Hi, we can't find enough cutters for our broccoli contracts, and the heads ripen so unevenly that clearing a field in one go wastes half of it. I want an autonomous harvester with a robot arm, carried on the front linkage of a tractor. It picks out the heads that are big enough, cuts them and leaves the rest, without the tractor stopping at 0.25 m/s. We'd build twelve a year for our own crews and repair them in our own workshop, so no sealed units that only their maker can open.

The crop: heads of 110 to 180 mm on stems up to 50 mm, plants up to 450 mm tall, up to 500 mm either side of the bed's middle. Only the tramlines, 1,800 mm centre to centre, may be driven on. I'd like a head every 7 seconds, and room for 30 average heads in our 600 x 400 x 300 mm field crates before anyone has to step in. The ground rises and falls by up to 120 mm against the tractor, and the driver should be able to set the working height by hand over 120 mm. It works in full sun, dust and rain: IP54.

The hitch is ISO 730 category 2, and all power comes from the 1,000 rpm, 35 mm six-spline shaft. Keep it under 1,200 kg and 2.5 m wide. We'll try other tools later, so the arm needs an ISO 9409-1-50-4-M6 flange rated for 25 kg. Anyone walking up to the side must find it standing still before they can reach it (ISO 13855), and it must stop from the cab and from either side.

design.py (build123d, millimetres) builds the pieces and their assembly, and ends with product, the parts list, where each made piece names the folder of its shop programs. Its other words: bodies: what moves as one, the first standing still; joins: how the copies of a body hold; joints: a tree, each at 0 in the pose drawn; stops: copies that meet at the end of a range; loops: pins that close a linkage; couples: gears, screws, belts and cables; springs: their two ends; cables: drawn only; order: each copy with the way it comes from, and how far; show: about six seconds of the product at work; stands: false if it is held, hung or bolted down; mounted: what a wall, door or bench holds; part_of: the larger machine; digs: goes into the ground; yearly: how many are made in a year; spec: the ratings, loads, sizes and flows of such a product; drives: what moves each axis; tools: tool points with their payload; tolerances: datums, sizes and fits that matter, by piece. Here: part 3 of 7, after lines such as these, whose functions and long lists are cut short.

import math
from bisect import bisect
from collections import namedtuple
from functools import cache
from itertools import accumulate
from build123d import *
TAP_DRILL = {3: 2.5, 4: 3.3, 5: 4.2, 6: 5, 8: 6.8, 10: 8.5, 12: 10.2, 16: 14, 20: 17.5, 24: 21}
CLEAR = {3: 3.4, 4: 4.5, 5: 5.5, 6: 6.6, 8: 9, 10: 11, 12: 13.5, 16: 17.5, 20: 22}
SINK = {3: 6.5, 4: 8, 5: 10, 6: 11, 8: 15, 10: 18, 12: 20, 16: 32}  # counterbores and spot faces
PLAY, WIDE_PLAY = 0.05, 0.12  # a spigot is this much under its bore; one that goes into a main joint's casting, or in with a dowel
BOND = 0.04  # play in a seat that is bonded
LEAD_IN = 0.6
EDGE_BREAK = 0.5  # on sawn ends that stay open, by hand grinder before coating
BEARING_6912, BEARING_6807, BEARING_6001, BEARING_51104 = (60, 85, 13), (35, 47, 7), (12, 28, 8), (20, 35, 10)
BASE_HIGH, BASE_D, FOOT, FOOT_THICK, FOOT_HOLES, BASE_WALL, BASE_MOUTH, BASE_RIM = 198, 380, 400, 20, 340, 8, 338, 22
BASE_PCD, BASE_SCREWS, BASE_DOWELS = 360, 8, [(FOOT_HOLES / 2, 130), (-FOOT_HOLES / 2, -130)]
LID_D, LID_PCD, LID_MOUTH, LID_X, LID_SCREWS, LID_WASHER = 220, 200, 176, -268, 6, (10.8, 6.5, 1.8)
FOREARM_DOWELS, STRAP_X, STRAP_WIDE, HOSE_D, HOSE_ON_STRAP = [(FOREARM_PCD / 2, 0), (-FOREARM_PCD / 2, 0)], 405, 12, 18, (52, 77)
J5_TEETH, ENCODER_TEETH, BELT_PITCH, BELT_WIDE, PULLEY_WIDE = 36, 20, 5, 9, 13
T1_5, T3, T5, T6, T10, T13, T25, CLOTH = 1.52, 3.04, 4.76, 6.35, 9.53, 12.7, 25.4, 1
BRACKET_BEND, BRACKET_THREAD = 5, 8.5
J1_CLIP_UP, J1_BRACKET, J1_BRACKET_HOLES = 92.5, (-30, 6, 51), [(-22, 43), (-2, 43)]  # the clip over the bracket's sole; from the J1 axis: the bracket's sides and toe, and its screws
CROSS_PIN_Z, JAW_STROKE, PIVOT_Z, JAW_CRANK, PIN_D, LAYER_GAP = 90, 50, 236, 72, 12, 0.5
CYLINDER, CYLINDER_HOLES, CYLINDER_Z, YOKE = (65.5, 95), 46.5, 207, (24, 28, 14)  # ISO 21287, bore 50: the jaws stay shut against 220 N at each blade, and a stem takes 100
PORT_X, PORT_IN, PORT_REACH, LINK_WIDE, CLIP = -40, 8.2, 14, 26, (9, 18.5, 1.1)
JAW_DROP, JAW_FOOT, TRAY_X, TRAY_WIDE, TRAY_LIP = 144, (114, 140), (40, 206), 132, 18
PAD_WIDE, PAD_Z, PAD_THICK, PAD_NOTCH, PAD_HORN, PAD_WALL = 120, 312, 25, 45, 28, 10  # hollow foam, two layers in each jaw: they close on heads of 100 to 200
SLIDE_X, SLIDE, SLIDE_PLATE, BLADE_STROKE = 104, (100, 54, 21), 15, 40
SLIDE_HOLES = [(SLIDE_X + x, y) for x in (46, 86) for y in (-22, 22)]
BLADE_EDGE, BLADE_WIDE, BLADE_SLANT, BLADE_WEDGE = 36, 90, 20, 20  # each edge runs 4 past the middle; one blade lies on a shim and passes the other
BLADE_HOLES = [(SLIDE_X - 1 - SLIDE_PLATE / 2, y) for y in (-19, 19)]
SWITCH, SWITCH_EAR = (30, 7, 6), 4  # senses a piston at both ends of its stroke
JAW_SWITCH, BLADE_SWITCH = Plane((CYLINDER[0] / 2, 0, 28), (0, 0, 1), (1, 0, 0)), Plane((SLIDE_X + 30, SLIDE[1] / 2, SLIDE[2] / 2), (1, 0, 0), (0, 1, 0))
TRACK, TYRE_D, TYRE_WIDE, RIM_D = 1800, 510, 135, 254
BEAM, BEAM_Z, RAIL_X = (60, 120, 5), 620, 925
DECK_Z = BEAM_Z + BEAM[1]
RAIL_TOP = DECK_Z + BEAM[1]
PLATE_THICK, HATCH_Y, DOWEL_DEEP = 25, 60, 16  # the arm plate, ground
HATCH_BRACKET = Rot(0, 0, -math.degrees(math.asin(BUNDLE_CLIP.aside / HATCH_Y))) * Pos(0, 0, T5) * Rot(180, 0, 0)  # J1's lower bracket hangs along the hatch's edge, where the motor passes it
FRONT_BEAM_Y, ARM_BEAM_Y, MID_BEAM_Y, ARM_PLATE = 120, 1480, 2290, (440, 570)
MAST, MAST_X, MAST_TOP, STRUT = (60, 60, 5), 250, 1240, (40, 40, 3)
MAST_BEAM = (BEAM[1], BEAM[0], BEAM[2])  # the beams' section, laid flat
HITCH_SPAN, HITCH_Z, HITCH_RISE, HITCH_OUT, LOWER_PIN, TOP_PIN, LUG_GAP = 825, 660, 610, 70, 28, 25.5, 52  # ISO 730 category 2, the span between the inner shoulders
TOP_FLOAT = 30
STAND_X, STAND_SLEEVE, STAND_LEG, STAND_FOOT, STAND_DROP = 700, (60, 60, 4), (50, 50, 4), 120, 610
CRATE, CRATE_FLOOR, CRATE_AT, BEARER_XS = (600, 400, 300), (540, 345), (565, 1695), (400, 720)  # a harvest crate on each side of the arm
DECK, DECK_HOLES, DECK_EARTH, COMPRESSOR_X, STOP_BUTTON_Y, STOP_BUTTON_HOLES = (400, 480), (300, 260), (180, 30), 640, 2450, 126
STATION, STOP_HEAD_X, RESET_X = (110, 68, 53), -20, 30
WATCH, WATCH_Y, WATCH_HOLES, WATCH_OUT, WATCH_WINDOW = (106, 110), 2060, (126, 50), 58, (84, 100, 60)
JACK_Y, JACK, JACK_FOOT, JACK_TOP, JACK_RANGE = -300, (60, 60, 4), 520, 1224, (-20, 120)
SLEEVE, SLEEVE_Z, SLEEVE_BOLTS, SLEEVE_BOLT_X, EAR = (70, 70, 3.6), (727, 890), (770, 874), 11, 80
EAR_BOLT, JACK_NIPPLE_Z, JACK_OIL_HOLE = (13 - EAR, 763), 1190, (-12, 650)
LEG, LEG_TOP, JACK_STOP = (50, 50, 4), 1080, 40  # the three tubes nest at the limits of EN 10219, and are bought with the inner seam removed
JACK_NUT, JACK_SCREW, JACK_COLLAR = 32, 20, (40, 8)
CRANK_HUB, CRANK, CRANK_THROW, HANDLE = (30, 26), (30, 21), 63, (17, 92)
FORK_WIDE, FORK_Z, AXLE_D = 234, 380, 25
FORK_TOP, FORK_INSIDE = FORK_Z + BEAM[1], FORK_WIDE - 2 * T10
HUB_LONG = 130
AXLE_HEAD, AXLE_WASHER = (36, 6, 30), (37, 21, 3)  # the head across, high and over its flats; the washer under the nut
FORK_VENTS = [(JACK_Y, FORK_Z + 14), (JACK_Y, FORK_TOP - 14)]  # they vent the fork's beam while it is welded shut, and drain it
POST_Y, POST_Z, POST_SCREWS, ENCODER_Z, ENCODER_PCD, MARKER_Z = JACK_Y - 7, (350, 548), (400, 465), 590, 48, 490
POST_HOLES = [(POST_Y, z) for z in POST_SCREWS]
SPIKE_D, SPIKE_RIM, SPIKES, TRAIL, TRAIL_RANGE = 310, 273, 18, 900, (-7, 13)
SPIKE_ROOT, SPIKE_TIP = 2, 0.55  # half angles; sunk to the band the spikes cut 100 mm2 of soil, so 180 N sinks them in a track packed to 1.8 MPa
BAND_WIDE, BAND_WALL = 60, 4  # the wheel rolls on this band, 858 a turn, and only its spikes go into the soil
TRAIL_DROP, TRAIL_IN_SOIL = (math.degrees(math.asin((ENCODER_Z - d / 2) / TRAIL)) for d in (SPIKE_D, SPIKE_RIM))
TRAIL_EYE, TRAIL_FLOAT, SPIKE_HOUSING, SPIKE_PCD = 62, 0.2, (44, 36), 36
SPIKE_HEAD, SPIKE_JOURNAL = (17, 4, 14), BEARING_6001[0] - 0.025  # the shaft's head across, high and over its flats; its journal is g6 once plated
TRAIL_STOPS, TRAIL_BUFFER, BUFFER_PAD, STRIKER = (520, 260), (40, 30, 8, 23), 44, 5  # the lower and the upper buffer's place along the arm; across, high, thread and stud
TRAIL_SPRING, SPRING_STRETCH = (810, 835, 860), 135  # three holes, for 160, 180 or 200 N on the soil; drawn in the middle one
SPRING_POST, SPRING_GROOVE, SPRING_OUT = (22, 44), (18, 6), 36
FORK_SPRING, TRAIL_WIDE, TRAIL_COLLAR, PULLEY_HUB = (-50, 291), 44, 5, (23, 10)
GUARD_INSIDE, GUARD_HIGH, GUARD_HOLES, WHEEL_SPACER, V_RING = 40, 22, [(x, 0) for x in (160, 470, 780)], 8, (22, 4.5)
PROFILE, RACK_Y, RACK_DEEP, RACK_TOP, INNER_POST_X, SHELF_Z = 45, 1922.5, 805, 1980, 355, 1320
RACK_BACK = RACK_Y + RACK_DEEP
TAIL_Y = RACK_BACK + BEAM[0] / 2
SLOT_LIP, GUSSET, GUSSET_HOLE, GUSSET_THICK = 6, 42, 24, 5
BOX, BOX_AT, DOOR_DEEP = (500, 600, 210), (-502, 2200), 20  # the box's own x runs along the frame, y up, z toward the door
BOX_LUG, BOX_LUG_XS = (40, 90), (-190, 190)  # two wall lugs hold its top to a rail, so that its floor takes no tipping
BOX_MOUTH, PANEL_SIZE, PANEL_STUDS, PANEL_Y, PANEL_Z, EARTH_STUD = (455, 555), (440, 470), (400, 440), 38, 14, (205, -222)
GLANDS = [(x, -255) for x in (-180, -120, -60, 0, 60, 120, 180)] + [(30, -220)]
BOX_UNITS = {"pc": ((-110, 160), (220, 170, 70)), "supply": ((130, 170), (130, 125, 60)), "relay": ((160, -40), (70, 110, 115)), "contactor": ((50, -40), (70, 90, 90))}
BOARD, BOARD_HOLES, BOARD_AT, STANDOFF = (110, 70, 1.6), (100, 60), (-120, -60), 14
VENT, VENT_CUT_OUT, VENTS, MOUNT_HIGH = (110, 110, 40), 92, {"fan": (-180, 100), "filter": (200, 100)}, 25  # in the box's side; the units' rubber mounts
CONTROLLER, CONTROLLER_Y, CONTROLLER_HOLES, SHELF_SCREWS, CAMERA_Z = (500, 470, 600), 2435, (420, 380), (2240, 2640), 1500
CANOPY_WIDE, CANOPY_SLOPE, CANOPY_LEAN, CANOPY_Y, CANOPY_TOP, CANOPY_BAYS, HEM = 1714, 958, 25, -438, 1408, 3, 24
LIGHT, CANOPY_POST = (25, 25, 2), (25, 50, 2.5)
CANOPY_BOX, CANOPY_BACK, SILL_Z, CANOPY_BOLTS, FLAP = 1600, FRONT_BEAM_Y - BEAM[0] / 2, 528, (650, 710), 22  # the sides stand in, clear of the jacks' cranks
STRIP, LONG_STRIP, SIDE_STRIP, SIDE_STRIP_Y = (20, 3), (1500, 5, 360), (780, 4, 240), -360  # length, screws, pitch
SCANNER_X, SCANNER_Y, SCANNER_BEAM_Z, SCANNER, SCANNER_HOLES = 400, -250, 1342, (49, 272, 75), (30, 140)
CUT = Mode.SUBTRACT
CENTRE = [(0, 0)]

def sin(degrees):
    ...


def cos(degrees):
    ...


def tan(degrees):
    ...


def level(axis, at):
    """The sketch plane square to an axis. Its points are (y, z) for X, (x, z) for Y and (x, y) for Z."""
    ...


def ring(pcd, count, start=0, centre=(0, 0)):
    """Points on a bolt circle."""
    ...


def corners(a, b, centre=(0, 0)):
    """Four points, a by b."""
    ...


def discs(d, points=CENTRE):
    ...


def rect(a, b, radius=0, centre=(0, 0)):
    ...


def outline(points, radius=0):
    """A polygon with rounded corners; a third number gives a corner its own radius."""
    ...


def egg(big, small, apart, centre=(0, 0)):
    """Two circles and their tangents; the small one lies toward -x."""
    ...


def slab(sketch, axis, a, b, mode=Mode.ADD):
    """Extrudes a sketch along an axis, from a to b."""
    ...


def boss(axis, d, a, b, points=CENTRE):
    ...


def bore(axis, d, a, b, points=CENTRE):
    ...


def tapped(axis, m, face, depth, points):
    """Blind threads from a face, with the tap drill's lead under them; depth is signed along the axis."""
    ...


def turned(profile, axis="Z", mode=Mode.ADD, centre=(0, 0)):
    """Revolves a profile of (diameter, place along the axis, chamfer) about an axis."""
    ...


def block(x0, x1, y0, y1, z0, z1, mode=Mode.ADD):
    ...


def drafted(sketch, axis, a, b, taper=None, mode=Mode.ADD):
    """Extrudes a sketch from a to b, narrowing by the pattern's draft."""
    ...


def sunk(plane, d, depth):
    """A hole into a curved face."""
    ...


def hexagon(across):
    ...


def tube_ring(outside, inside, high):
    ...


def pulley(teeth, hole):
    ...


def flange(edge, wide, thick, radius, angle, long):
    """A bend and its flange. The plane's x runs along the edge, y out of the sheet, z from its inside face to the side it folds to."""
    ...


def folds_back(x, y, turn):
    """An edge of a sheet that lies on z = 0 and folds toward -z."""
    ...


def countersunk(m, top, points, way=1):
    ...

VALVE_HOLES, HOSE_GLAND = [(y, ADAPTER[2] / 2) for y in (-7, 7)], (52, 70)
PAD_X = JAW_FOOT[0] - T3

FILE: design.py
@cache
def make_pad_plate():
    """Welded across a jaw's two arms; y runs from the pads toward the tray."""
    high = PIVOT_Z + JAW_DROP - 4 - PAD_Z
    with BuildPart() as plate:
        slab(rect(PAD_WIDE, high, 3, (0, high / 2)), "Z", 0, T3)
    return plate.part


@cache
def make_jaw_pad():
    """An arch whose legs bow out, so that it presses with much the same 40 N on any head."""
    half, leg = PAD_WIDE / 2, PAD_WIDE / 2 - PAD_WALL - 2
    with BuildSketch() as shape:
        add(outline([(PAD_HORN, -half, 8), (PAD_X, -half), (PAD_X, half), (PAD_HORN, half, 8)]))
        add(outline([(PAD_HORN + PAD_WALL, -leg), (PAD_X, -leg), (PAD_X, leg), (PAD_HORN + PAD_WALL, leg)]) - discs(2 * (PAD_NOTCH + PAD_WALL)), mode=CUT)
        Circle(PAD_NOTCH, mode=CUT)
    with BuildPart() as pad:
        slab(shape.sketch, "Z", 0, PAD_THICK)
    return pad.part


def blade_edge():
    return [(BLADE_EDGE + y * tan(BLADE_SLANT), y) for y in (-BLADE_WIDE / 2, BLADE_WIDE / 2)]


def blade_blank():
    back = SLIDE_X - 1
    with BuildPart() as blank:
        slab(outline([blade_edge()[0], (back, -BLADE_WIDE / 2, 6), (back, BLADE_WIDE / 2, 6), blade_edge()[1]]), "Z", 0, T1_5)
        bore("Z", CLEAR[4], 0, T1_5, BLADE_HOLES)
    return blank.part


@cache
def make_blade():
    along = Plane((BLADE_EDGE, 0, 0), x_dir=(cos(BLADE_SLANT), -sin(BLADE_SLANT), 0), z_dir=(-sin(BLADE_SLANT), -cos(BLADE_SLANT), 0))
    with BuildPart() as blade:
        add(blade_blank())
        extrude(along * outline([(0, 0), (10, 10 * tan(BLADE_WEDGE)), (-2, 4), (-2, 0)]), amount=BLADE_WIDE, both=True, mode=CUT)
    return blade.part


def make_blade_shim():
    with BuildPart() as shim:
        slab(rect(SLIDE_PLATE, SLIDE[1], 2, (BLADE_HOLES[0][0], 0)), "Z", 0, T3)
        bore("Z", CLEAR[4], 0, T3, BLADE_HOLES)
    return shim.part


def make_jaw_cylinder():
    """Rear face on z = 0, rod toward +z; an elbow with a throttle sits in each port."""
    side, long = CYLINDER
    with BuildPart() as barrel:
        slab(rect(side, side, 6), "Z", 0, long)
        bore("Z", 50, 14, long - 14)
        bore("Z", 16.1, long - 14, long)
        bore("Z", 8, 0, 16, corners(CYLINDER_HOLES, CYLINDER_HOLES))
        for z in (PORT_IN, long - PORT_IN):
            boss("X", 13, PORT_X - 7, -side / 2, [(0, z)])
            boss("Z", 11, z, z + PORT_REACH, [(PORT_X, 0)])
        sunk(JAW_SWITCH, 3, 6)
    return barrel.part


def make_jaw_cylinder_rod():
    long = CYLINDER[1]
    with BuildPart() as rod:
        boss("Z", 49.9, 14, long - 14 - JAW_STROKE)
        boss("Z", 16, 15, long + 8)
        bore("Z", 10, long - 8, long + 8)
    return rod.part


BLADE_BORES = [(y, SLIDE[2] / 2) for y in (-10, 10)]


@cache
def make_blade_cylinder():
    """A twin-rod cylinder that lies on z = 0 and pushes toward -x."""
    long, wide, high = SLIDE
    with BuildPart() as barrel:
        slab(rect(wide, high, 2, (0, high / 2)), "X", SLIDE_X, SLIDE_X + long)
        bore("X", 16, SLIDE_X + 36, SLIDE_X + long - 10, BLADE_BORES)
        bore("X", 8.1, SLIDE_X, SLIDE_X + 36, BLADE_BORES)
        bore("Z", 4, 0, 10, SLIDE_HOLES)
        bore("X", 5, SLIDE_X + long - 5, SLIDE_X + long, BLADE_BORES)
        sunk(BLADE_SWITCH, 3, 6)
    return barrel.part


@cache
def make_cylinder_switch():
    """Its screw is the origin; the lead leaves toward +x."""
    long, wide, high = SWITCH
    with BuildPart() as switch:
        slab(rect(long, wide, 1, (SWITCH_EAR + long / 2, 0)), "Z", 0, high)
        slab(rect(3 * SWITCH_EAR, wide, 1, (SWITCH_EAR / 2, 0)), "Z", 0, high / 2)
        bore("Z", CLEAR[3], 0, high)
    return switch.part


@cache
def make_blade_slide():
    long, wide, high = SLIDE
    with BuildPart() as slide:
        block(SLIDE_X - 1 - SLIDE_PLATE, SLIDE_X - 1, -wide / 2, wide / 2, 1, high)
        boss("X", 8, SLIDE_X - 1, SLIDE_X + long - 11, BLADE_BORES)
        boss("X", 15.9, SLIDE_X + 36 + BLADE_STROKE, SLIDE_X + long - 10, BLADE_BORES)
        bore("Z", 4, high - 10, high, BLADE_HOLES)
    return slide.part


def make_valve_block():
    """Seats on x = 0: a manifold plate with two valves, their coils, and a gland that grips the hose."""
    with BuildPart() as valves:
        block(-12, 0, -30, 30, 2, 92)
        for y in (-15, 15):
            slab(rect(22, 18, 2, (-23, y)), "Z", 44, 104)
        boss("X", HOSE_D + 8, -HOSE_GLAND[0], -12, [(0, HOSE_GLAND[1])])
        bore("X", CLEAR[4], -12, 0, VALVE_HOLES)
    return valves.part


# ---------------------------------------------------------------- main frame: bars lie along x, about their middle

def box_section(size):
    wide, high, wall = size
    return rect(wide, high, 2 * wall) - rect(wide - 2 * wall, high - 2 * wall, wall)


def box_bar(size, long, start=0, end=0):
    """A length of box section; start and end lean its cuts toward +x by that angle as z rises."""
    reach = size[1]
    slab(box_section(size), "X", -long / 2 - reach * bool(start), long / 2 + reach * bool(end))
    for x, angle, way in ((-long / 2, start, -1), (long / 2, end, 1)):
        if angle:
            lean = reach * tan(angle)
            slab(outline([(x - lean, -reach), (x + lean, reach), (x + way * 3 * reach, reach), (x + way * 3 * reach, -reach)]), "Y", -reach, reach, CUT)


def break_ends(bar, axis):
    """Breaks the edges of a box section's two square ends, inside and out."""
    ends = bar.edges().group_by(axis)
    chamfer([*ends[0], *ends[-1]], EDGE_BREAK)


def plain_bar(size, long, start=0, end=0):
    with BuildPart() as bar:
        box_bar(size, long, start, end)
    return bar.part


def row(count, pitch, y=0, x=0):
    return [(x + (k - (count - 1) / 2) * pitch, y) for k in range(count)]


RAIL_START = JACK_Y + SLEEVE[0] / 2 + T6
RAIL_LONG, RAIL_Y = TAIL_Y - RAIL_START, (TAIL_Y + RAIL_START) / 2
BEAM_LONG = 2 * RAIL_X + BEAM[0]
CANOPY_X = (CANOPY_BOX - LIGHT[0]) / 2
ACCESS = 25  # lets a socket on a 250 extension into the box sections


def post_holes(points):
    """For the screw under a post, and for the key that reaches it."""
    bore("Z", CLEAR[12], 0, BEAM[1], points)
    bore("Z", ACCESS, -BEAM[1], 0, points)


@cache
def make_side_rail():
    with BuildPart() as rail:
        box_bar(BEAM, RAIL_LONG)
        post_holes([(y - RAIL_Y, 0) for y in (RACK_Y, RACK_BACK)])
        bore("Y", 5, -BEAM[0], BEAM[0], row(2, STOP_BUTTON_HOLES, 0, STOP_BUTTON_Y - RAIL_Y) + corners(*WATCH_HOLES, (WATCH_Y - RAIL_Y, 0)))
    return rail.part


@cache
def make_cross_beam():
    return plain_bar(BEAM, BEAM_LONG)


def make_front_beam():
    with BuildPart() as beam:
        box_bar(BEAM, BEAM_LONG)
        bolts = [(x, z - BEAM_Z - BEAM[1] / 2) for x in (-CANOPY_X, CANOPY_X) for z in CANOPY_BOLTS]
        bore("Y", CLEAR[8], -BEAM[0], 0, bolts)
        bore("Y", ACCESS, 0, BEAM[0], bolts)
    return beam.part


@cache
def make_rack_beam():
    with BuildPart() as beam:
        box_bar(BEAM, BEAM_LONG)
        post_holes(row(2, 2 * INNER_POST_X))
        bore("Z", ACCESS, -BEAM[1], BEAM[1], row(2, 2 * RAIL_X))
    return beam.part


@cache
def tube_plug(size, deep=14):
    """Its head lies on x = 0, its ribs go toward -x."""
    wide, high, wall = size
    with BuildPart() as plug:
        slab(rect(wide, high, 2 * wall), "X", 0, 4)
        slab(rect(wide - 2 * wall + 0.04, high - 2 * wall + 0.04, wall) - rect(wide - 3 * wall - 1, high - 3 * wall - 1, wall), "X", -deep, 0)
    return plug.part


def make_arm_plate(thick=PLATE_THICK):
    """The leads hang through its hatch, and the J1 motor comes out through it."""
    with BuildPart() as plate:
        slab(rect(*ARM_PLATE, 20), "Z", 0, thick)
        bore("Z", LID_MOUTH, 0, thick, [(0, HATCH_Y)])
        tapped("Z", 6, 0, 13, ring(LID_PCD, LID_SCREWS, 0, (0, HATCH_Y)))
        tapped("Z", 4, thick, -BRACKET_THREAD, [tuple(point(HATCH_BRACKET, *p)[:2]) for p in J1_BRACKET_HOLES])
        bore("Z", 16, 0, thick, corners(FOOT_HOLES, FOOT_HOLES))
        bore("Z", 12, thick - DOWEL_DEEP, thick, BASE_DOWELS)
    return plate.part


@cache
def make_deck():
    with BuildPart() as deck:
        slab(rect(*DECK, 10) - rect(200, 300, 40), "Z", 0, T6)
        bore("Z", CLEAR[10], 0, T6, corners(*DECK_HOLES))
        bore("Z", 6, 0, T6, [DECK_EARTH])
    return deck.part


def between(front, rear):
    """Middle and length of a bar that is welded in between two beams."""
    return (front + rear) / 2, rear - front - BEAM[0]


FRONT_SPINE, REAR_SPINE, BEARER = between(RACK_Y, MID_BEAM_Y), between(MID_BEAM_Y, RACK_BACK), between(ARM_BEAM_Y, RACK_Y)


@cache
def make_front_spine():
    """With the rear one, it takes the mast's couple on to the arm's beams."""
    return plain_bar(BEAM, FRONT_SPINE[1])


@cache
def make_rear_spine():
    return plain_bar(BEAM, REAR_SPINE[1])


@cache
def make_crate_bearer():
    return plain_bar(STRUT, BEARER[1])


@cache
def make_crate():
    """A nesting crate with slotted walls and a grip in each end; the beams stand before and behind it."""
    long, wide, high = CRATE
    with BuildPart() as crate:
        for wall, mode in ((0, Mode.ADD), (3, CUT)):
            loft([level("Z", z) * rect(a - 2 * wall, b - 2 * wall, 25 - wall) for (a, b), z in ((CRATE_FLOOR, wall), ((long - 12, wide - 12), high))], ruled=True, mode=mode)
        slab(rect(long, wide, 30) - rect(long - 18, wide - 18, 22), "Z", high - 20, high)
        slab(Sketch() + [rect(14, 150, 0, p) for p in row(11, 42, 140)], "Y", -wide, wide, CUT)
        slab(rect(110, 30, 12, (0, high - 45)), "X", -long, long, CUT)
    return crate.part


STAND_PIN, STAND_PIN_OUT, STAND_STOP = (12, 70), 85, (8, 60)
STAND_PIN_Z, STAND_STOP_Z = BEAM_Z + BEAM[1] / 2, DECK_Z + STAND_DROP + STAND_STOP[0] / 2
STAND_TOP, STAND_PLUG = STAND_STOP_Z + 16, 10  # a plug covers the sawn end, and reaches in this far


@cache
def make_stand_sleeve():
    with BuildPart() as sleeve:
        upright(STAND_SLEEVE, BEAM_Z, DECK_Z)
        break_ends(sleeve, Axis.Z)
        bore("X", STAND_PIN[0] + 0.1, -STAND_SLEEVE[0], STAND_SLEEVE[0], [(0, STAND_PIN_Z)])
    return sleeve.part


@cache
def make_stand_leg():
    """One hole holds it up and the other down; the spring pin at its top keeps it from dropping out."""
    with BuildPart() as leg:
        upright(STAND_LEG, BEAM_Z, STAND_TOP)
        bore("X", STAND_PIN[0] + 0.1, -STAND_LEG[0], STAND_LEG[0], [(0, STAND_PIN_Z + drop) for drop in (0, STAND_DROP)])
        bore("X", STAND_STOP[0], -STAND_LEG[0], STAND_LEG[0], [(0, STAND_STOP_Z)])
    return leg.part


@cache
def make_stand_foot():
    with BuildPart() as foot:
        slab(rect(STAND_FOOT, STAND_FOOT, 15), "Z", 0, T6)
        bore("Z", 14, 0, T6)  # drain
    return foot.part


@cache
def make_stand_pin():
    """A ball lock pin; its shoulder seats on z = 0."""
    d, grip = STAND_PIN
    with BuildPart() as pin:
        turned([(0, -grip - 11), (d, -grip - 11, 1.8), (d, 0), (17, 0), (17, 3), (10, 3), (10, 26, 0.6), (0, 26)])
        slab(rect(19, 50, 9), "Z", 3, 21)
    return pin.part


MAST_LONG = MAST_TOP - MAST[1] - DECK_Z
STRUT_RUN = RACK_BACK - MAST[0] / 2 - MID_BEAM_Y
STRUT_LONG = STRUT_RUN / cos(45)


@cache
def make_mast_post():
    return plain_bar(MAST, MAST_LONG)


def make_mast_bar():
    return plain_bar(MAST_BEAM, 2 * MAST_X + MAST[0])


@cache
def make_mast_strut():
    return plain_bar(STRUT, STRUT_LONG, 45, -45)


def lug(points, pin, slot=0):
    """The pin lies on the origin."""
    with BuildSketch() as shape:
        add(outline(points))
        SlotCenterToCenter(2 * slot, pin + 0.7, mode=CUT) if slot else Circle((pin + 0.7) / 2, mode=CUT)
    with BuildPart() as plate:
        slab(shape.sketch, "Z", 0, T13)
    return plate.part


@cache
def make_lower_lug():
    low, high = BEAM_Z - HITCH_Z, DECK_Z - HITCH_Z
    return lug([(-HITCH_OUT, low), (40, low, 38), (40, 34, 38), (-HITCH_OUT, high)], LOWER_PIN)


@cache
def make_top_lug():
    top, back, nose = MAST_TOP - HITCH_Z - HITCH_RISE, -HITCH_OUT - MAST_BEAM[0] + 10, TOP_FLOAT + 36
    return lug([(back, top), (-HITCH_OUT, top), (-HITCH_OUT, top - MAST[1]), (nose, -30, 30), (nose, 36, 34), (back + 90, 36, 20), (back, top + 16, 6)], TOP_PIN, TOP_FLOAT)


PIN_GRIP = LUG_GAP + 2 * T13
KEEPER, KEEPER_HOLE, KEEPER_HEAD, KEEPER_RING = (11, 45), 12, (15, 11), (42, 3.4)  # DIN 11023
KEEPER_Z = -PIN_GRIP - KEEPER_HEAD[0] / 2 - 0.3


def hitch_pin(d):
    with BuildPart() as pin:
        turned([(0, KEEPER_Z - 18), (d, KEEPER_Z - 18, 3), (d, 0), (d + 10, 0, 0.5), (d + 10, 8, 1.5), (0, 8)])
        bore("X", KEEPER_HOLE, -d, d, [(0, KEEPER_Z)])
    return pin.part


@cache
def make_keeper_pin():
    """A linch pin; its head seats on z = 0, and its spring ring is snapped over the hitch pin's end, which looks toward +y."""
    (d, long), (head, tall), (outside, wire) = KEEPER, KEEPER_HEAD, KEEPER_RING
    r, lean = (outside - wire) / 2, 13
    pivot = 2 * r * cos(lean) - wire / 2 - LOWER_PIN - 0.05
    with BuildPart() as pin:
        turned([(0, -long), (d, -long, 2.5), (d, 0), (head, 0), (head, tall, 2), (0, tall)])
        with Locations(Pos(0, 0, pivot) * Rot(90 + lean, 0, 0) * Pos(0, -r, 0)):
            Torus(r, wire / 2)
    return pin.part


@cache
def make_lower_pin():
    return hitch_pin(LOWER_PIN)


def make_top_pin():
    return hitch_pin(TOP_PIN)


# ---------------------------------------------------------------- jacks and wheels: z is the height above the soil

def upright(size, z0, z1):
    slab(box_section(size), "Z", z0, z1)


@cache
def make_jack_plate():
    """For the left rail; turned over for the right."""
    low, high = SLEEVE_Z[0], RAIL_TOP + 12
    with BuildPart() as plate:
        slab(rect(EAR + SLEEVE[0] / 2, high - low, 6, ((SLEEVE[0] / 2 - EAR) / 2, (high + low) / 2)), "Z", 0, T6)
        bore("Z", 8, 0, T6, [EAR_BOLT])  # the cables to the fork are tied to this bolt
    return plate.part


@cache
def make_jack_sleeve():
    with BuildPart() as sleeve:
        upright(SLEEVE, *SLEEVE_Z)
        break_ends(sleeve, Axis.Z)
        bore("Y", CLEAR[10], -SLEEVE[0], 0, [(SLEEVE_BOLT_X, z) for z in SLEEVE_BOLTS])
    return sleeve.part


@cache
def make_jack_tube():
    with BuildPart() as tube:
        upright(JACK, JACK_FOOT, JACK_TOP)
        break_ends(tube, Axis.Z)
        bore("Y", 6, -JACK[1], 0, [(0, JACK_NIPPLE_Z)])
        bore("Y", CLEAR[6], -JACK[1], 0, [JACK_OIL_HOLE])
    return tube.part


@cache
def make_jack_stop():
    """Welded behind the tube: the sleeve stands on it. The two bolts take up the play, and hold the jack when the rig is lifted."""
    with BuildPart() as stop:
        slab(rect(JACK_STOP, JACK_STOP, 3), "Z", 0, T10)
    return stop.part


@cache
def make_jack_cap():
    with BuildPart() as cap:
        slab(rect(JACK[0] - 3, JACK[1] - 3, 7), "Z", 0, T6)
        bore("Z", JACK_SCREW + 0.3, 0, T6)
    return cap.part


NUT_SCREW_Z = LEG_TOP - 18


@cache
def make_jack_leg():
    with BuildPart() as leg:
        upright(LEG, FORK_TOP, LEG_TOP)
        bore("Y", CLEAR[6], 0, LEG[1], [(0, FORK_TOP + 10)])  # drain
        for side in (1, -1):
            face = side * LEG[0] / 2
            turned([(0, face), (2.24 * 5, face), (CLEAR[5], face - side * (5.6 - CLEAR[5] / 2)), (CLEAR[5], face - side * 6), (0, face - side * 6)], "X", CUT, (0, NUT_SCREW_Z))
    return leg.part


@cache
def make_jack_nut():
    """Its collar lies on the leg's top, z = 0."""
    d = LEG[0] - 2 * LEG[2] - 0.3
    with BuildPart() as nut:
        turned([(JACK_SCREW, -JACK_NUT), (d, -JACK_NUT, 1), (d, 0), (50, 0), (50, 8, 1), (JACK_SCREW, 8)])
        for side in (1, -1):
            tapped("X", 5, side * d / 2, -side * 7, [(0, NUT_SCREW_Z - LEG_TOP)])
    return nut.part


COLLAR_Z = JACK_TOP - BEARING_51104[2]
CRANK_Z = JACK_TOP + T6 + 0.4
SCREW_END = LEG_TOP - JACK_NUT - JACK_RANGE[1]


@cache
def make_jack_screw():
    """Its collar's top lies on z = 0."""
    d, (collar, thick), end, top = JACK_SCREW, JACK_COLLAR, SCREW_END - COLLAR_Z, CRANK_Z + CRANK_HUB[1] - 1 - COLLAR_Z
    with BuildPart() as screw:
        turned([(0, end), (d, end, 1.6), (d, -75), (16.5, -75), (16.5, -70), (d, -70), (d, -thick), (collar, -thick, 1), (collar, 0, 0.5), (d - PLAY, 0), (d - PLAY, top, 1), (0, top)])
        tapped("Z", 8, end, 16, CENTRE)
        bore("Y", 6, -d, d, [(0, CRANK_Z + 11 - COLLAR_Z)])
    return screw.part


@cache
def make_crank_hub():
    d, high = CRANK_HUB
    with BuildPart() as hub:
        turned([(JACK_SCREW, 0, LEAD_IN), (d, 0, 0.5), (d, high), (JACK_SCREW, high)])
        bore("Y", 6, -d, d, [(0, 11)])
    return hub.part


@cache
def make_crank_arm():
    with BuildPart() as arm:
        slab(rect(CRANK_THROW + 12 + CRANK[1], CRANK[0] + 8, 10, ((CRANK[1] - CRANK_THROW - 12) / 2, 0)), "Z", 0, T10)
    return arm.part


@cache
def make_crank_handle():
    d, long = HANDLE
    with BuildPart() as handle:
        turned([(0, 0), (d, 0, 1), (d, long, 2.5), (0, long)])
    return handle.part


@cache
def make_fork_beam():
    return plain_bar(BEAM, FORK_INSIDE)


def fork_side(holes=(), tail=None):
    front, axle = JACK_Y - BEAM[0] / 2, TYRE_D / 2
    tail = tail or [(48, axle - 36, 36), (48, axle + 44, 40)]
    with BuildPart() as side:
        slab(outline([(front, FORK_Z, 3), (front + 90, FORK_Z - 8, 60), (-10, axle - 50, 40), *tail, (front + 110, FORK_TOP, 60), (front, FORK_TOP, 3)]), "Z", 0, T10)
        bore("Z", AXLE_D + 0.3, 0, T10, [(0, axle)])
        for d, points in holes:
            bore("Z", d, 0, T10, points)
    return side.part


@cache
def make_fork_side():
    return fork_side([(CLEAR[6], FORK_VENTS)])


def make_encoder_fork_side():
    """Its tail carries the lower buffer, and is notched for the stud."""
    half = BUFFER_PAD / 2
    tail = by_pad(0, (half + 4, PAD_BACK, 12), (half + 4, 0, 2), (7, 0, 0), (7, 16, 5), (-7, 16, 5), (-7, 0, 0), (-half - 8, 0, 60))
    return fork_side([(8, POST_HOLES), (10, [FORK_SPRING])], tail)


def spanner_flats(head, z):
    """Two flats on a round head that rises from z, to hold it against its lock nut."""
    d, high, flats = head
    for side in (1, -1):
        block(-d, d, side * flats / 2, side * d, z, z + high, CUT)


@cache
def make_axle():
    (head, high, _), nut = AXLE_HEAD, -FORK_WIDE - AXLE_WASHER[2]
    with BuildPart() as axle:
        turned([(0, nut - 28), (20, nut - 28, 1.6), (20, nut + 2), (16.5, nut + 2), (16.5, nut + 6), (AXLE_D - PLAY, nut + 6, 1), (AXLE_D - PLAY, 0), (head, 0), (head, high, 1), (0, high)])
        spanner_flats(AXLE_HEAD, 0)
    return axle.part


SPACER_LONG = (FORK_INSIDE - HUB_LONG - 1) / 2


@cache
def make_axle_spacer():
    with BuildPart() as spacer:
        turned([(AXLE_D + 0.5, 0), (34, 0, 0.5), (34, SPACER_LONG, 0.5), (AXLE_D + 0.5, SPACER_LONG)])
    return spacer.part


@cache
def make_tyre():
    """5.00-10, ribbed, with notched shoulders; the axle is z."""
    r, half, bead = TYRE_D / 2, TYRE_WIDE / 2, RIM_D / 2
    carcass = outline([(bead, -44), (bead + 22, -46), (bead + 62, -half - 4, 50), (r, -half + 14, 22), (r, half - 14, 22), (bead + 62, half + 4, 50), (bead + 22, 46), (bead, 44)])
    air = outline([(bead, -36), (bead + 62, -half + 5, 40), (r - 16, -half + 22, 16), (r - 16, half - 22, 16), (bead + 62, half - 5, 40), (bead, 36)])
    with BuildPart() as tyre:
        revolve(Plane.XZ * (carcass - air - [rect(12, 5, 0, (r, z)) for z in (-30, -10, 10, 30)]), Axis.Z)
        with BuildSketch() as notches:
            with PolarLocations(r, 44):
                Rectangle(14, 6)
        for side in (1, -1):
            slab(notches.sketch, "Z", side * 30, side * half, CUT)
    return tyre.part


@cache
def make_rim():
    """Steel rim on a hub with its own sealed bearings, five studs on 140."""
    half = HUB_LONG / 2
    with BuildPart() as rim:
        turned([(RIM_D - 6, -47), (RIM_D + 30, -49), (RIM_D + 30, -46), (RIM_D, -44.1), (RIM_D, 44.1), (RIM_D + 30, 46), (RIM_D + 30, 49), (RIM_D - 6, 47)])
        turned([(AXLE_D, -half), (40, -half), (40, 4 - half), (70, 4 - half, 3), (70, -10), (170, -10), (170, -2), (RIM_D - 4, -2), (RIM_D - 4, 2), (70, 2), (70, half - 4, 3), (40, half - 4), (40, half), (AXLE_D, half)])
        for point in ring(140, 5, 90):
            slab(Pos(*point) * hexagon(19), "Z", 2, 14)
    return rim.part


# ---------------------------------------------------------------- slotted profile, 45 x 45

def profile_slot():
    face = PROFILE / 2
    return [(face, -5), (face - SLOT_LIP, -5), (face - SLOT_LIP, -10), (face - SLOT_LIP - 3, -10), (9.5, -6), (9.5, 6), (face - SLOT_LIP - 3, 10), (face - SLOT_LIP, 10), (face - SLOT_LIP, 5), (face, 5)]


def profile_points():
    """The outside, a corner radius as third number, and the four hollows at the corners."""
    quarter = [(*p, 0) for p in profile_slot()] + [(PROFILE / 2, PROFILE / 2, 3)]
    hollow = [(13, 13, 1), (20, 13, 1), (20, 20, 1), (13, 20, 1)]

    def spun(points, k):
        return [(round(x * cos(90 * k) - y * sin(90 * k), 3), round(x * sin(90 * k) + y * cos(90 * k), 3), r) for x, y, r in points]

    return [p for k in range(4) for p in spun(quarter, k)], [spun(hollow, k) for k in range(4)]


@cache
def profile_section():
    outside, hollows = profile_points()
    return outline(outside) - [outline(h) for h in hollows] - discs(TAP_DRILL[12])


CORE_THREAD, PROFILE_SINK = 30, 13


def profile_bar(long, ends=(), through=()):
    """ends: those whose core is tapped; through: places of sunk screws that come from +z."""
    with BuildPart() as bar:
        slab(profile_section(), "X", -long / 2, long / 2)
        for end in ends:
            bore("X", 12, end * long / 2, end * (long / 2 - CORE_THREAD))
        if through:
            bore("Z", CLEAR[12], -PROFILE / 2, PROFILE / 2, [(x, 0) for x in through])
            bore("Z", SINK[12], PROFILE / 2 - PROFILE_SINK - 2, PROFILE / 2, [(x, 0) for x in through])
    return bar.part


POST_TOP, SHELF_RAIL_Z, DEPTH_RAIL = RACK_TOP - PROFILE, SHELF_Z - PROFILE / 2, RACK_DEEP - PROFILE
POST_XS = (-RAIL_X, -INNER_POST_X, INNER_POST_X, RAIL_X)
SCANNER_BEAM = CANOPY_BOX - 2 * LIGHT[0] - 2 * T5


def rack_post(foot):
    return profile_bar(POST_TOP - foot, (1, -1), [SHELF_RAIL_Z - (POST_TOP + foot) / 2])


@cache
def make_outer_post():
    return rack_post(RAIL_TOP)


@cache
def make_inner_post():
    return rack_post(DECK_Z)


@cache
def make_top_rail():
    return profile_bar(2 * RAIL_X + PROFILE, (), POST_XS)


@cache
def make_depth_rail():
    return profile_bar(DEPTH_RAIL, (1, -1))


def make_scanner_beam():
    return profile_bar(SCANNER_BEAM, (1, -1))


def make_encoder_post():
    middle = sum(POST_Z) / 2
    with BuildPart() as post:
        add(profile_bar(POST_Z[1] - POST_Z[0]))
        bore("Z", CLEAR[8], -PROFILE / 2, PROFILE / 2, [(z - middle, 0) for z in POST_SCREWS])
        bore("Z", SINK[8], PROFILE / 2 - PROFILE_SINK - 2, PROFILE / 2, [(z - middle, 0) for z in POST_SCREWS])
    return post.part


@cache
def make_post_cap():
    """Its peg is pressed into the profile's core; the face lies on z = 0."""
    with BuildPart() as cap:
        slab(rect(PROFILE, PROFILE, 3), "Z", -4, 0)
        boss("Z", TAP_DRILL[12] + 0.04, 0, 10)
    return cap.part


@cache
def slot_nut(m):
    """The profile's face is z = 0, the slot runs along x."""
    with BuildPart() as nut:
        slab(outline([(-4.8, -1.5), (-4.8, -SLOT_LIP), (-9.5, -SLOT_LIP), (-9.5, -8.8), (-6, -12), (6, -12), (9.5, -8.8), (9.5, -SLOT_LIP), (4.8, -SLOT_LIP), (4.8, -1.5)]), "X", -10, 10)
        bore("Z", m, -12, 0)
    return nut.part


@cache
def make_gusset():
    """Its legs lie along +x on z = 0 and along +z on x = 0."""
    with BuildPart() as gusset:
        slab(outline([(0, 0), (GUSSET, 0), (GUSSET, GUSSET_THICK), (GUSSET_THICK, GUSSET), (0, GUSSET)]), "Y", -20, 20)
        block(GUSSET_THICK, GUSSET, -17, 17, GUSSET_THICK, GUSSET, CUT)
        bore("Z", CLEAR[8], 0, GUSSET_THICK, [(GUSSET_HOLE, 0)])
        bore("X", CLEAR[8], 0, GUSSET_THICK, [(0, GUSSET_HOLE)])
    return gusset.part


# ---------------------------------------------------------------- ground encoder

PAD_OUT = TRAIL_WIDE / 2 + STRIKER + TRAIL_BUFFER[1] + T10
PAD_BACK = 36  # of plate behind each buffer's pad


def by_pad(k, *points):
    """Corners near the seat of the lower or the upper buffer's pad: along the arm as it lies on that buffer, away from it, and the corner's radius."""
    a, side = TRAIL_RANGE[k] - TRAIL_DROP, 2 * k - 1
    places = [(TRAIL_STOPS[k] + along, side * (PAD_OUT + away), r) for along, away, r in points]
    return [(JACK_Y + x * cos(a) - y * sin(a), ENCODER_Z + x * sin(a) + y * cos(a), r) for x, y, r in places]


@cache
def make_buffer_pad():
    with BuildPart() as pad:
        slab(rect(BUFFER_PAD, BUFFER_PAD, 5), "Z", 0, T10)
        bore("Z", TRAIL_BUFFER[2], 0, T10)
    return pad.part


@cache
def make_trail_stop():
    """A rubber buffer with a steel cap, on z = 0. Lifted, the arm lies on it with 0.2 kN; a fall from the soil's level, 12 J, squeezes it by 9 with 2.7 kN."""
    d, high, m, stud = TRAIL_BUFFER
    with BuildPart() as buffer:
        turned([(0, -stud), (m, -stud, 0.8), (m, 0), (d, 0), (d, high, 1), (0, high)])
    return buffer.part


@cache
def make_spring_post():
    """Screwed tight on z = 0; the spring's hook lies in its groove."""
    (d, long), (neck, wide) = SPRING_POST, SPRING_GROOVE
    near, far = SPRING_OUT - wide / 2, SPRING_OUT + wide / 2
    with BuildPart() as post:
        turned([(CLEAR[10], 0), (d, 0, 0.5), (d, near), (neck, near), (neck, far), (d, far), (d, long, 1), (CLEAR[10], long)])
    return post.part


def make_encoder_plate():
    """Its horn carries the upper buffer."""
    front, horn = JACK_Y - BEAM[0] / 2, by_pad(1, (-BUFFER_PAD / 2 - 10, 0, 20), (BUFFER_PAD / 2 + 4, 0, 2), (BUFFER_PAD / 2 + 4, PAD_BACK, 10))
    with BuildPart() as plate:
        slab(outline([(front, FORK_Z, 4), (front + 70, FORK_Z, 4), (front + 70, FORK_TOP, 20), (front + 92, FORK_TOP + 44, 12), *horn, (front - 2, ENCODER_Z + 32, 20)]), "Z", 0, T10)
        bore("Z", 36.2, 0, T10, [(JACK_Y, ENCODER_Z)])
        bore("Z", CLEAR[4], 0, T10, ring(ENCODER_PCD, 3, 90, (JACK_Y, ENCODER_Z)))
        bore("Z", CLEAR[8], 0, T10, POST_HOLES)
    return plate.part


PIVOT_LONG = T13 + 0.5


def make_trail_pivot():
    top, inside = PIVOT_LONG + TRAIL_COLLAR, PULLEY_HUB[0] + 3
    with BuildPart() as bush:
        turned([(inside, 0), (TRAIL_EYE - 0.4, 0, LEAD_IN), (TRAIL_EYE - 0.4, PIVOT_LONG), (TRAIL_EYE + 16, PIVOT_LONG), (TRAIL_EYE + 16, top, 0.5), (inside, top)])
        countersunk(4, top, ring(ENCODER_PCD, 3, 90))
    return bush.part


def make_trailing_arm():
    """A striker on each edge meets a buffer; the housing shifts in its wide holes to tension the belt."""
    with BuildSketch() as shape:
        SlotCenterPoint((TRAIL / 2, 0), (TRAIL, 0), TRAIL_WIDE)
        add(Rot(0, 0, 180) * egg(48, TRAIL_WIDE / 2, 110))
        add(egg(29, TRAIL_WIDE / 2, 70, (TRAIL, 0)))
        with Locations(*zip(TRAIL_STOPS, (-TRAIL_WIDE / 2, TRAIL_WIDE / 2))):
            RectangleRounded(TRAIL_BUFFER[0], 2 * STRIKER, 3)
    with BuildPart() as arm:
        slab(shape.sketch, "Z", 0, T13)
        bore("Z", TRAIL_EYE, 0, T13)
        bore("Z", 20, 0, T13, [(TRAIL, 0)])
        bore("Z", CLEAR[6], 0, T13, ring(SPIKE_PCD, 3, 0, (TRAIL, 0)))
        bore("Z", 10, 0, T13, [(x, 0) for x in TRAIL_SPRING])
        bore("Z", 4, 0, T13, GUARD_HOLES)
    return arm.part


def make_clamp_ring():
    """Bridges the arm's wide holes under the housing's screws."""
    with BuildPart() as plate:
        slab(discs(SPIKE_PCD + 14) - discs(SPIKE_PCD - 14), "Z", 0, T3)
        bore("Z", CLEAR[4], 0, T3, ring(SPIKE_PCD, 3))
    return plate.part


def make_spike_housing():
    """Lies on the arm at z = 0 and runs toward -z."""
    (d, long), (_, od, wide) = SPIKE_HOUSING, BEARING_6001
    seat = od - 0.02  # N7
    with BuildPart() as housing:
        turned([(seat, -long, LEAD_IN), (d, -long, 1), (d, 0, 0.5), (seat, 0, LEAD_IN), (seat, -wide), (od - 4, -wide), (od - 4, wide - long), (seat, wide - long)])
        tapped("Z", 4, 0, -11, ring(SPIKE_PCD, 3))
    return housing.part


SPIKE_PULLEY_Z = PIVOT_LONG + TRAIL_COLLAR + 2

SPIKE_WHEEL_Z = SPIKE_PULLEY_Z + PULLEY_WIDE + WHEEL_SPACER
GUARD_Z = T13 + GUARD_HIGH


def make_spike_shaft():
    """A shouldered bolt; the nut at its end draws wheel, pulley, spacers and inner rings tight."""
    (head, high, _), d, start, end = SPIKE_HEAD, SPIKE_JOURNAL, -SPIKE_HOUSING[1], SPIKE_WHEEL_Z + T5
    with BuildPart() as shaft:
        turned([(0, start - high), (head, start - high, 1), (head, start), (d, start), (d, end - 1.5, 0.4), (8, end - 1.5), (8, end + 1.5), (10, end + 1.5), (10, end + 14, 1), (0, end + 14)])
        spanner_flats(SPIKE_HEAD, start - high)
    return shaft.part


def spacer(long):
    with BuildPart() as sleeve:
        turned([(12.2, 0), (16, 0, 0.3), (16, long, 0.3), (12.2, long)])
    return sleeve.part


def make_bearing_spacer():
    return spacer(SPIKE_HOUSING[1] - 2 * BEARING_6001[2])


def make_pulley_spacer():
    return spacer(SPIKE_PULLEY_Z)


def make_wheel_spacer():
    return spacer(WHEEL_SPACER)


def make_belt_guard():
    """A tray that stands upside down on the arm, its inside on z = 0. Its walls step over the pivot's collar and the clamp ring, where water runs out."""
    radius, near, far = T1_5, -24, TRAIL + 29
    long, wide, over_collar = far - near - 2 * radius, GUARD_INSIDE - 2 * radius, PIVOT_LONG + TRAIL_COLLAR + 0.5 - GUARD_Z
    with BuildPart() as guard:
        slab(rect(long, wide, 0, ((near + far) / 2, 0)), "Z", 0, T1_5)
        for side in (1, -1):
            flange(folds_back((near + far) / 2, side * wide / 2, 90 - 90 * side), long - 4, T1_5, radius, 90, GUARD_HIGH - radius)
        flange(folds_back(near + radius, 0, 90), wide - 4, T1_5, radius, 90, -over_collar - radius)
        flange(folds_back(far - radius, 0, -90), wide - 4, T1_5, radius, 90, GUARD_HIGH - radius - 0.5)
        block(near, 38, -wide, wide, -GUARD_HIGH, over_collar, CUT)
        block(TRAIL - 20, TRAIL + 20, -wide, wide, -GUARD_HIGH, T3 + 0.5 - GUARD_HIGH, CUT)
        bore("Z", CLEAR[4], 0, T1_5, GUARD_HOLES)
        bore("Z", 19, 0, T1_5, [(TRAIL, 0)])
    return guard.part


def make_v_ring():
    """Drawn free: it is stretched over the spacer, and its lip is bent back by the guard, at z = 0."""
    (od, high), free, lip = V_RING, 15, -0.5
    with BuildPart() as seal:
        turned([(od, lip), (od - 1, 2), (od, 2), (od - 1, high), (free, high), (free, 2), (od - 3, 1.5), (od - 1.5, lip)])
    return seal.part


def make_depth_band():
    return tube_ring(SPIKE_RIM, SPIKE_RIM - 2 * BAND_WALL, BAND_WIDE)


SPIKE_WINDOW, SPIKE_WINDOWS, SPIKE_CLAMPS = 66, ring(150, 6), ring(210, 3, 30)  # the small holes screw it down while its edges are chamfered


def make_spiked_wheel():
    step = 360 / SPIKES
    points = [(r * cos(k * step + a), r * sin(k * step + a)) for k in range(SPIKES) for r, a in ((SPIKE_RIM / 2 - 2, -SPIKE_ROOT), (SPIKE_D / 2, -SPIKE_TIP), (SPIKE_D / 2, SPIKE_TIP), (SPIKE_RIM / 2 - 2, SPIKE_ROOT))]
    with BuildPart() as wheel:
        slab(outline(points) + discs(SPIKE_RIM), "Z", 0, T5)
        bore("Z", SPIKE_WINDOW, 0, T5, SPIKE_WINDOWS)
        bore("Z", CLEAR[6], 0, T5, SPIKE_CLAMPS)
        bore("Z", 12.2, 0, T5)
    return wheel.part


def make_encoder_pulley():
    """Its hub reaches into the pivot, to the encoder's shaft."""
    with BuildPart() as wheel:
        add(pulley(ENCODER_TEETH, discs(10 + BOND)))
        slab(discs(PULLEY_HUB[0]) - discs(10 + BOND), "Z", -PULLEY_HUB[1], 0)
    return wheel.part


def make_ground_encoder():
    """Clamping flange 58 on z = 0, shaft toward +z."""
    with BuildPart() as case:
        turned([(0, -52), (58, -52, 2), (58, 0), (36, 0), (36, 9), (10.1, 9), (10.1, -30), (0, -30)])
        boss("X", 14, 0, 40, [(0, -38)])
        bore("Z", 4, -8, 0, ring(ENCODER_PCD, 3, 90))
    return case.part


def make_marker_lamp():
    """Its back lies on z = 0."""
    with BuildPart() as lamp:
        drafted(rect(80, 45, 8), "Z", 0, 56, 3)
        fillet(lamp.edges().group_by(Axis.Z)[-1], 4)
        boss("Z", 6, -11, 0)
    return lamp.part


# ---------------------------------------------------------------- shelf, pale box and the units on board

BOX_FEET = [(x, z) for x in (-190, 190) for z in (50, 150)]
BOX_LUGS = [(x, RACK_TOP - PROFILE / 2 - SHELF_Z - T6 - BOX[1] / 2) for x in BOX_LUG_XS]
CABLE_SLOT, CABLE_SLOT_AT = (60, 200), (-430, BOX_AT[1] + 40)


def box_feet():
    return [(BOX_AT[0] - z, BOX_AT[1] - x) for x, z in BOX_FEET]


def shelf_screws():
    return [(x, y) for x in POST_XS[:3] for y in SHELF_SCREWS]


def make_shelf():
    left, step, right = -RAIL_X - PROFILE / 2, PROFILE / 2 - INNER_POST_X, INNER_POST_X + PROFILE / 2
    front, middle, back = RACK_Y + PROFILE / 2 + 2, CONTROLLER_Y - CONTROLLER[1] / 2 - 10, RACK_BACK - PROFILE / 2 - 8
    with BuildPart() as shelf:
        slab(outline([(left, front), (step, front), (step, middle), (right, middle), (right, back), (left, back)], 8), "Z", 0, T6)
        bore("Z", CLEAR[8], 0, T6, shelf_screws() + box_feet())
        bore("Z", CLEAR[10], 0, T6, corners(*CONTROLLER_HOLES, (0, CONTROLLER_Y)))
        slab(rect(*CABLE_SLOT, 20, CABLE_SLOT_AT), "Z", 0, T6, CUT)
    return shelf.part


def make_shelf_grommet():
    wide, long = CABLE_SLOT
    with BuildPart() as grommet:
        slab(rect(wide + 0.4, long + 0.4, 20.2), "Z", -2, T6)
        slab(rect(wide + 8, long + 8, 24), "Z", T6, T6 + 2)
        slab(rect(wide - 5, long - 5, 17.5), "Z", -2, T6 + 2, CUT)
    return grommet.part


STUDS, STUD_TOP, EARTH_Z, DOOR_SCREWS = corners(*PANEL_STUDS, (0, PANEL_Y)), PANEL_Z + 15, 8, corners(BOX[0] - 24, BOX[1] - 24)


def rim(out, inside):
    """A band round the box's mouth."""
    return rect(BOX_MOUTH[0] + out, BOX_MOUTH[1] + out, 12 + out / 2) - rect(BOX_MOUTH[0] + inside, BOX_MOUTH[1] + inside, 12 + inside / 2)


def make_box_body():
    """Its back lies on z = 0; the gutter's edge presses 2 into the door's 7 of foam, and the door's screws lie outside it."""
    long, high, deep = BOX
    front = deep - DOOR_DEEP
    with BuildPart() as box:
        slab(rect(long, high, 3), "Z", 0, front)
        slab(rect(long - 2 * T1_5, high - 2 * T1_5, 1.5), "Z", T1_5, front - T1_5, CUT)
        slab(rect(*BOX_MOUTH, 12), "Z", front - T1_5, front, CUT)
        slab(rim(3, 0), "Z", front, deep - 7)
        boss("Z", 12, front, deep - 2, DOOR_SCREWS)
        bore("Z", 6, deep - 16, deep - 2, DOOR_SCREWS)
        boss("Z", 12, T1_5, PANEL_Z, STUDS)
        boss("Z", 12, T1_5, EARTH_Z, [EARTH_STUD])
        boss("Z", 6, T1_5, STUD_TOP, [*STUDS, EARTH_STUD])
        slab(Sketch() + [rect(VENT_CUT_OUT, VENT_CUT_OUT, 0, at) for at in VENTS.values()], "X", -long / 2, T1_5 - long / 2, CUT)
        slab(Sketch() + [rect(*BOX_LUG, 6, (x, y + 16 - BOX_LUG[1] / 2)) for x, y in BOX_LUGS], "Z", -T5, 0)
        bore("Z", CLEAR[8], -T5, 0, BOX_LUGS)
        bore("Z", 20.4, 0, T1_5, GLANDS)
        bore("Y", CLEAR[8], -high / 2, T1_5 - high / 2, BOX_FEET)
    return box.part


def box_vent(deep):
    """A filter under a rain hood that is open toward -y. It seats on z = 0, reaches so deep into the box, and hooks behind the wall."""
    (wide, high, out), edge = VENT, VENT_CUT_OUT / 2 - 0.2
    with BuildPart() as vent:
        slab(rect(wide, high, 6), "Z", 0, out)
        block(3 - wide / 2, wide / 2 - 3, -high / 2, high / 2 - 6, 14, out - 3, CUT)
        slab(rect(2 * edge, 2 * edge), "Z", -deep, 0)
        slab(Sketch() + [rect(5, 76, 0, p) for p in row(8, 10)], "Z", -deep, 14, CUT)
        for side in SIDES:
            block(-8, 8, side * (edge - 3), side * (edge + 1), -deep, 10, CUT)
            hook = [(edge - 1.6, 10), (edge - 1.6, -5), (edge - 0.4, -5), (edge + 0.8, -T1_5 - 0.1), (edge, -T1_5 - 0.1), (edge, 10)]
            slab(outline([(side * y, z) for y, z in hook][::side]), "X", -7, 7)
    return vent.part


def make_box_door():
    long, high, deep = BOX
    with BuildPart() as door:
        slab(rect(long - 6, high - 6, 3), "Z", deep - DOOR_DEEP + 2, deep)
        slab(rect(long - 10, high - 10, 1), "Z", deep - DOOR_DEEP + 2, deep - 2, CUT)
        bore("Z", CLEAR[6], deep - 2, deep, DOOR_SCREWS)
    return door.part


def make_door_seal():
    with BuildPart() as seal:
        slab(rim(14, -10), "Z", BOX[2] - 9, BOX[2] - 2)
    return seal.part


def unit_holes(name, centre=None):
    at, (_, high, _) = BOX_UNITS[name]
    x, y = centre or at
    return [(x, y + k * (high / 2 + 7)) for k in (-1, 1)]


def make_mounting_plate():
    with BuildPart() as plate:
        slab(rect(*PANEL_SIZE, 6, (0, PANEL_Y)), "Z", 0, T5)
        bore("Z", CLEAR[6], 0, T5, STUDS)
        bore("Z", 4, 0, T5, [p for name in BOX_UNITS for p in unit_holes(name)])
        bore("Z", 4.2, 0, T5, corners(*BOARD_HOLES, BOARD_AT))
    return plate.part


@cache
def box_unit(name):
    """A cased unit that lies on z = 0, ribbed on top, with an ear at each end."""
    long, high, deep = BOX_UNITS[name][1]
    with BuildPart() as unit:
        slab(rect(long, high, 3), "Z", 0, deep)
        slab(rect(24, high + 28, 3), "Z", 0, 2)
        slab(Sketch() + [rect(5, high - 20, 0, p) for p in row(int(long // 14) - 1, 14)], "Z", deep - 5, deep, CUT)
        bore("Z", CLEAR[4], 0, 2, unit_holes(name, (0, 0)))
    return unit.part


def make_splitter_board():
    with BuildPart() as board:
        slab(rect(*BOARD[:2], 3), "Z", 0, BOARD[2])
        bore("Z", 3.2, 0, BOARD[2], corners(*BOARD_HOLES))
    return board.part


@cache
def make_gland():
    with BuildPart() as gland:
        slab(hexagon(24), "Z", 0, 6)
        turned([(0, -9), (20, -9), (20, 6), (23, 6), (23, 22), (17, 28), (0, 28)])
        bore("Z", 13, -9, 28)
    return gland.part


@cache
def panel_nut(across, m):
    with BuildPart() as nut:
        slab(hexagon(across) - discs(m), "Z", 0, 4)
    return nut.part


def make_controller():
    """On four rubber mounts."""
    wide, deep, high = CONTROLLER
    foot, top = MOUNT_HIGH, MOUNT_HIGH + high
    with BuildPart() as cabinet:
        boss("Z", 70, 0, foot, corners(*CONTROLLER_HOLES))
        slab(rect(wide, deep, 6), "Z", foot, top)
        slab(Pos(0, foot + high / 2) * (rect(wide - 30, high - 30, 8) - rect(wide - 36, high - 36, 5)), "Y", deep / 2 - 3, deep / 2, CUT)  # the door's seam
        boss("Y", 56, deep / 2, deep / 2 + 22, [(170, top - 90)])  # main switch
        slab(Sketch() + [rect(8, 160, 0, p) for p in row(14, 20, 200)], "X", wide / 2 - 4, wide / 2, CUT)  # the heat exchanger's grille
        bore("Z", 10, 0, 16, corners(*CONTROLLER_HOLES))
    return cabinet.part


def make_controller_hood():
    deep = CONTROLLER[1]
    with BuildPart() as hood:
        slab(rect(120, 190, 10, (-170, 300)), "Y", -deep / 2 - 60, -deep / 2)
    return hood.part


def unit_feet():
    """Two bearers on rubber mounts."""
    boss("Z", 50, 0, MOUNT_HIGH, corners(*DECK_HOLES))
    for y in (-DECK_HOLES[1] / 2, DECK_HOLES[1] / 2):
        slab(rect(DECK_HOLES[0] + 50, 50, 4, (0, y)), "Z", MOUNT_HIGH, 60)
    bore("Z", 10, 0, 16, corners(*DECK_HOLES))


def make_generator():
    """Alternator, terminal box and step-up gearbox; the stub is ISO 500 type 1."""
    with BuildPart() as unit:
        unit_feet()
        turned([(0, -220), (250, -220, 20), (270, -150), (270, 130), (0, 130)], "Y", centre=(0, 180))
        slab(rect(200, 220, 10, (0, -30)), "Z", 280, 400)
        slab(Rot(0, 0, -90) * egg(100, 70, 110, (-130, 0)), "Y", 130, 240)
        boss("Y", 35, 240, 316, [(0, 130)])
        slab(Sketch() + [Pos(0, 130) * Rot(0, 0, a) * rect(6, 8, 0, (17.5, 0)) for a in range(0, 360, 60)], "Y", 252, 316, CUT)
    return unit.part


def make_shaft_guard():
    """Laps over the guard of the tractor's drive shaft."""
    with BuildPart() as guard:
        turned([(90, 240), (150, 240), (190, 290), (190, 380), (184, 380), (184, 291), (147, 243), (90, 243)], "Y", centre=(0, 130))
    return guard.part


def make_compressor():
    with BuildPart() as unit:
        unit_feet()
        boss("Y", 250, -225, 225, [(0, 170)])
        fillet(unit.edges().filter_by(GeomType.CIRCLE).filter_by(lambda e: abs(e.radius - 125) < 0.1 and abs(e.center().Y) > 220), 60)
        block(-70, 70, -150, 150, 270, 312)
        turned([(0, -170), (140, -170, 12), (140, 50), (0, 50)], "Y", centre=(0, 376))
        slab(rect(110, 100, 12, (0, 100)), "Z", 310, 480)
    return unit.part


@cache
def make_stop_station():
    long, wide, high = STATION
    with BuildPart() as box:
        slab(rect(long, wide, 6), "Z", 0, high)
        slab(rect(STOP_BUTTON_HOLES + 14, 24, 6), "Z", 0, 4)
        boss("Z", 29.5, high, high + 13, [(STOP_HEAD_X, 0), (RESET_X, 0)])
        bore("Z", 23, high + 8, high + 13, [(RESET_X, 0)])
        bore("Z", CLEAR[5], 0, 4, row(2, STOP_BUTTON_HOLES))
    return box.part


@cache
def make_stop_head():
    with BuildPart() as head:
        turned([(0, 66), (22, 66), (22, 73), (40, 76), (40, 92, 5), (0, 92)], centre=(STOP_HEAD_X, 0))
    return head.part


@cache
def make_reset_button():
    with BuildPart() as button:
        boss("Z", 22.5, STATION[2] + 8, STATION[2] + 12.5, [(RESET_X, 0)])
    return button.part


@cache
def make_safety_scanner():
    """Its mounting plate lies on z = 0, and y is up."""
    wide, high = WATCH
    with BuildPart() as scanner:
        slab(rect(WATCH_HOLES[0] + 16, WATCH_HOLES[1] + 20, 6), "Z", 0, 4)
        slab(rect(wide, WATCH_OUT, 0, (0, WATCH_OUT / 2)) + discs(wide, [(0, WATCH_OUT)]), "Y", -high / 2, high / 2)
        bore("Z", CLEAR[5], 0, 4, corners(*WATCH_HOLES))
    return scanner.part


@cache
def make_scanner_window():
    (foot, top, high), y = WATCH_WINDOW, WATCH[1] / 2
    with BuildPart() as window:
        turned([(0, y), (foot, y), (top, y + high, 3), (0, y + high)], "Y", centre=(0, WATCH_OUT))
    return window.part


@cache
def make_camera():
    """Its foot lies on z = 0; it looks along +z, a little toward -x."""
    with BuildPart() as camera:
        slab(rect(70, 40, 6, (-18, 0)), "Z", 0, 5)
        slab(rect(30, 20, 4, (-34, 0)), "Z", 5, 24)
        tipped = Plane((-34, 0, 20), x_dir=(cos(30), 0, sin(30)), z_dir=(-sin(30), 0, cos(30)))
        extrude(tipped * rect(44, 44, 8), amount=50)
        extrude(tipped.offset(50) * discs(32), amount=20)
        bore("Z", CLEAR[8], 0, 5)
    return camera.part


@cache
def make_scanner():
    """Hangs from z = 0; the laser's window is in front, the camera's behind."""
    wide, long, high = SCANNER
    with BuildPart() as scanner:
        slab(outline([(-long / 2, 0), (long / 2, 0), (long / 2, -high), (long / 2 - 20, -high), (long / 2 - 70, 18 - high), (-long / 2 + 60, 18 - high), (-long / 2 + 50, -high), (-long / 2, -high)], 4), "X", -wide / 2, wide / 2)
        slab(rect(36, 26, 4, (0, 25 - long / 2)), "Z", -high, 2 - high, CUT)
        bore("Z", 5, -10, 0, corners(*SCANNER_HOLES))
    return scanner.part


@cache
def make_scanner_bracket():
    with BuildPart() as plate:
        slab(rect(120, 170, 20), "Z", 0, T6)
        bore("Z", CLEAR[5], 0, T6, corners(*SCANNER_HOLES))
        bore("Z", CLEAR[8], 0, T6, row(2, 88))
    return plate.part


# ---------------------------------------------------------------- canopy

PILOT, CLOTH_HOLE, CLOTH_BEND = 3.3, 5, 2
SLOPE = Plane((0, CANOPY_Y, CANOPY_TOP), x_dir=(1, 0, 0), z_dir=(0, -cos(CANOPY_LEAN), sin(CANOPY_LEAN)))  # the frame's front face; its y runs up the slope
RIB_XS = [x for x, _ in row(CANOPY_BAYS + 1, (CANOPY_WIDE - LIGHT[0]) / CANOPY_BAYS)]
POST_FRONT = CANOPY_BACK - CANOPY_POST[1]
LONG_ROW, SIDE_ROW = row(*LONG_STRIP[1:]), row(*SIDE_STRIP[1:])


def slope_y(z, depth=0):
    """Where a level meets the canopy's front, or a plane that far behind it."""
    return CANOPY_Y - (CANOPY_TOP - z) * tan(CANOPY_LEAN) + depth / cos(CANOPY_LEAN)


def side_run(z):
    """Middle and length of a side rail at that height."""
    start = slope_y(z, LIGHT[0])
    return (start + POST_FRONT) / 2, POST_FRONT - start
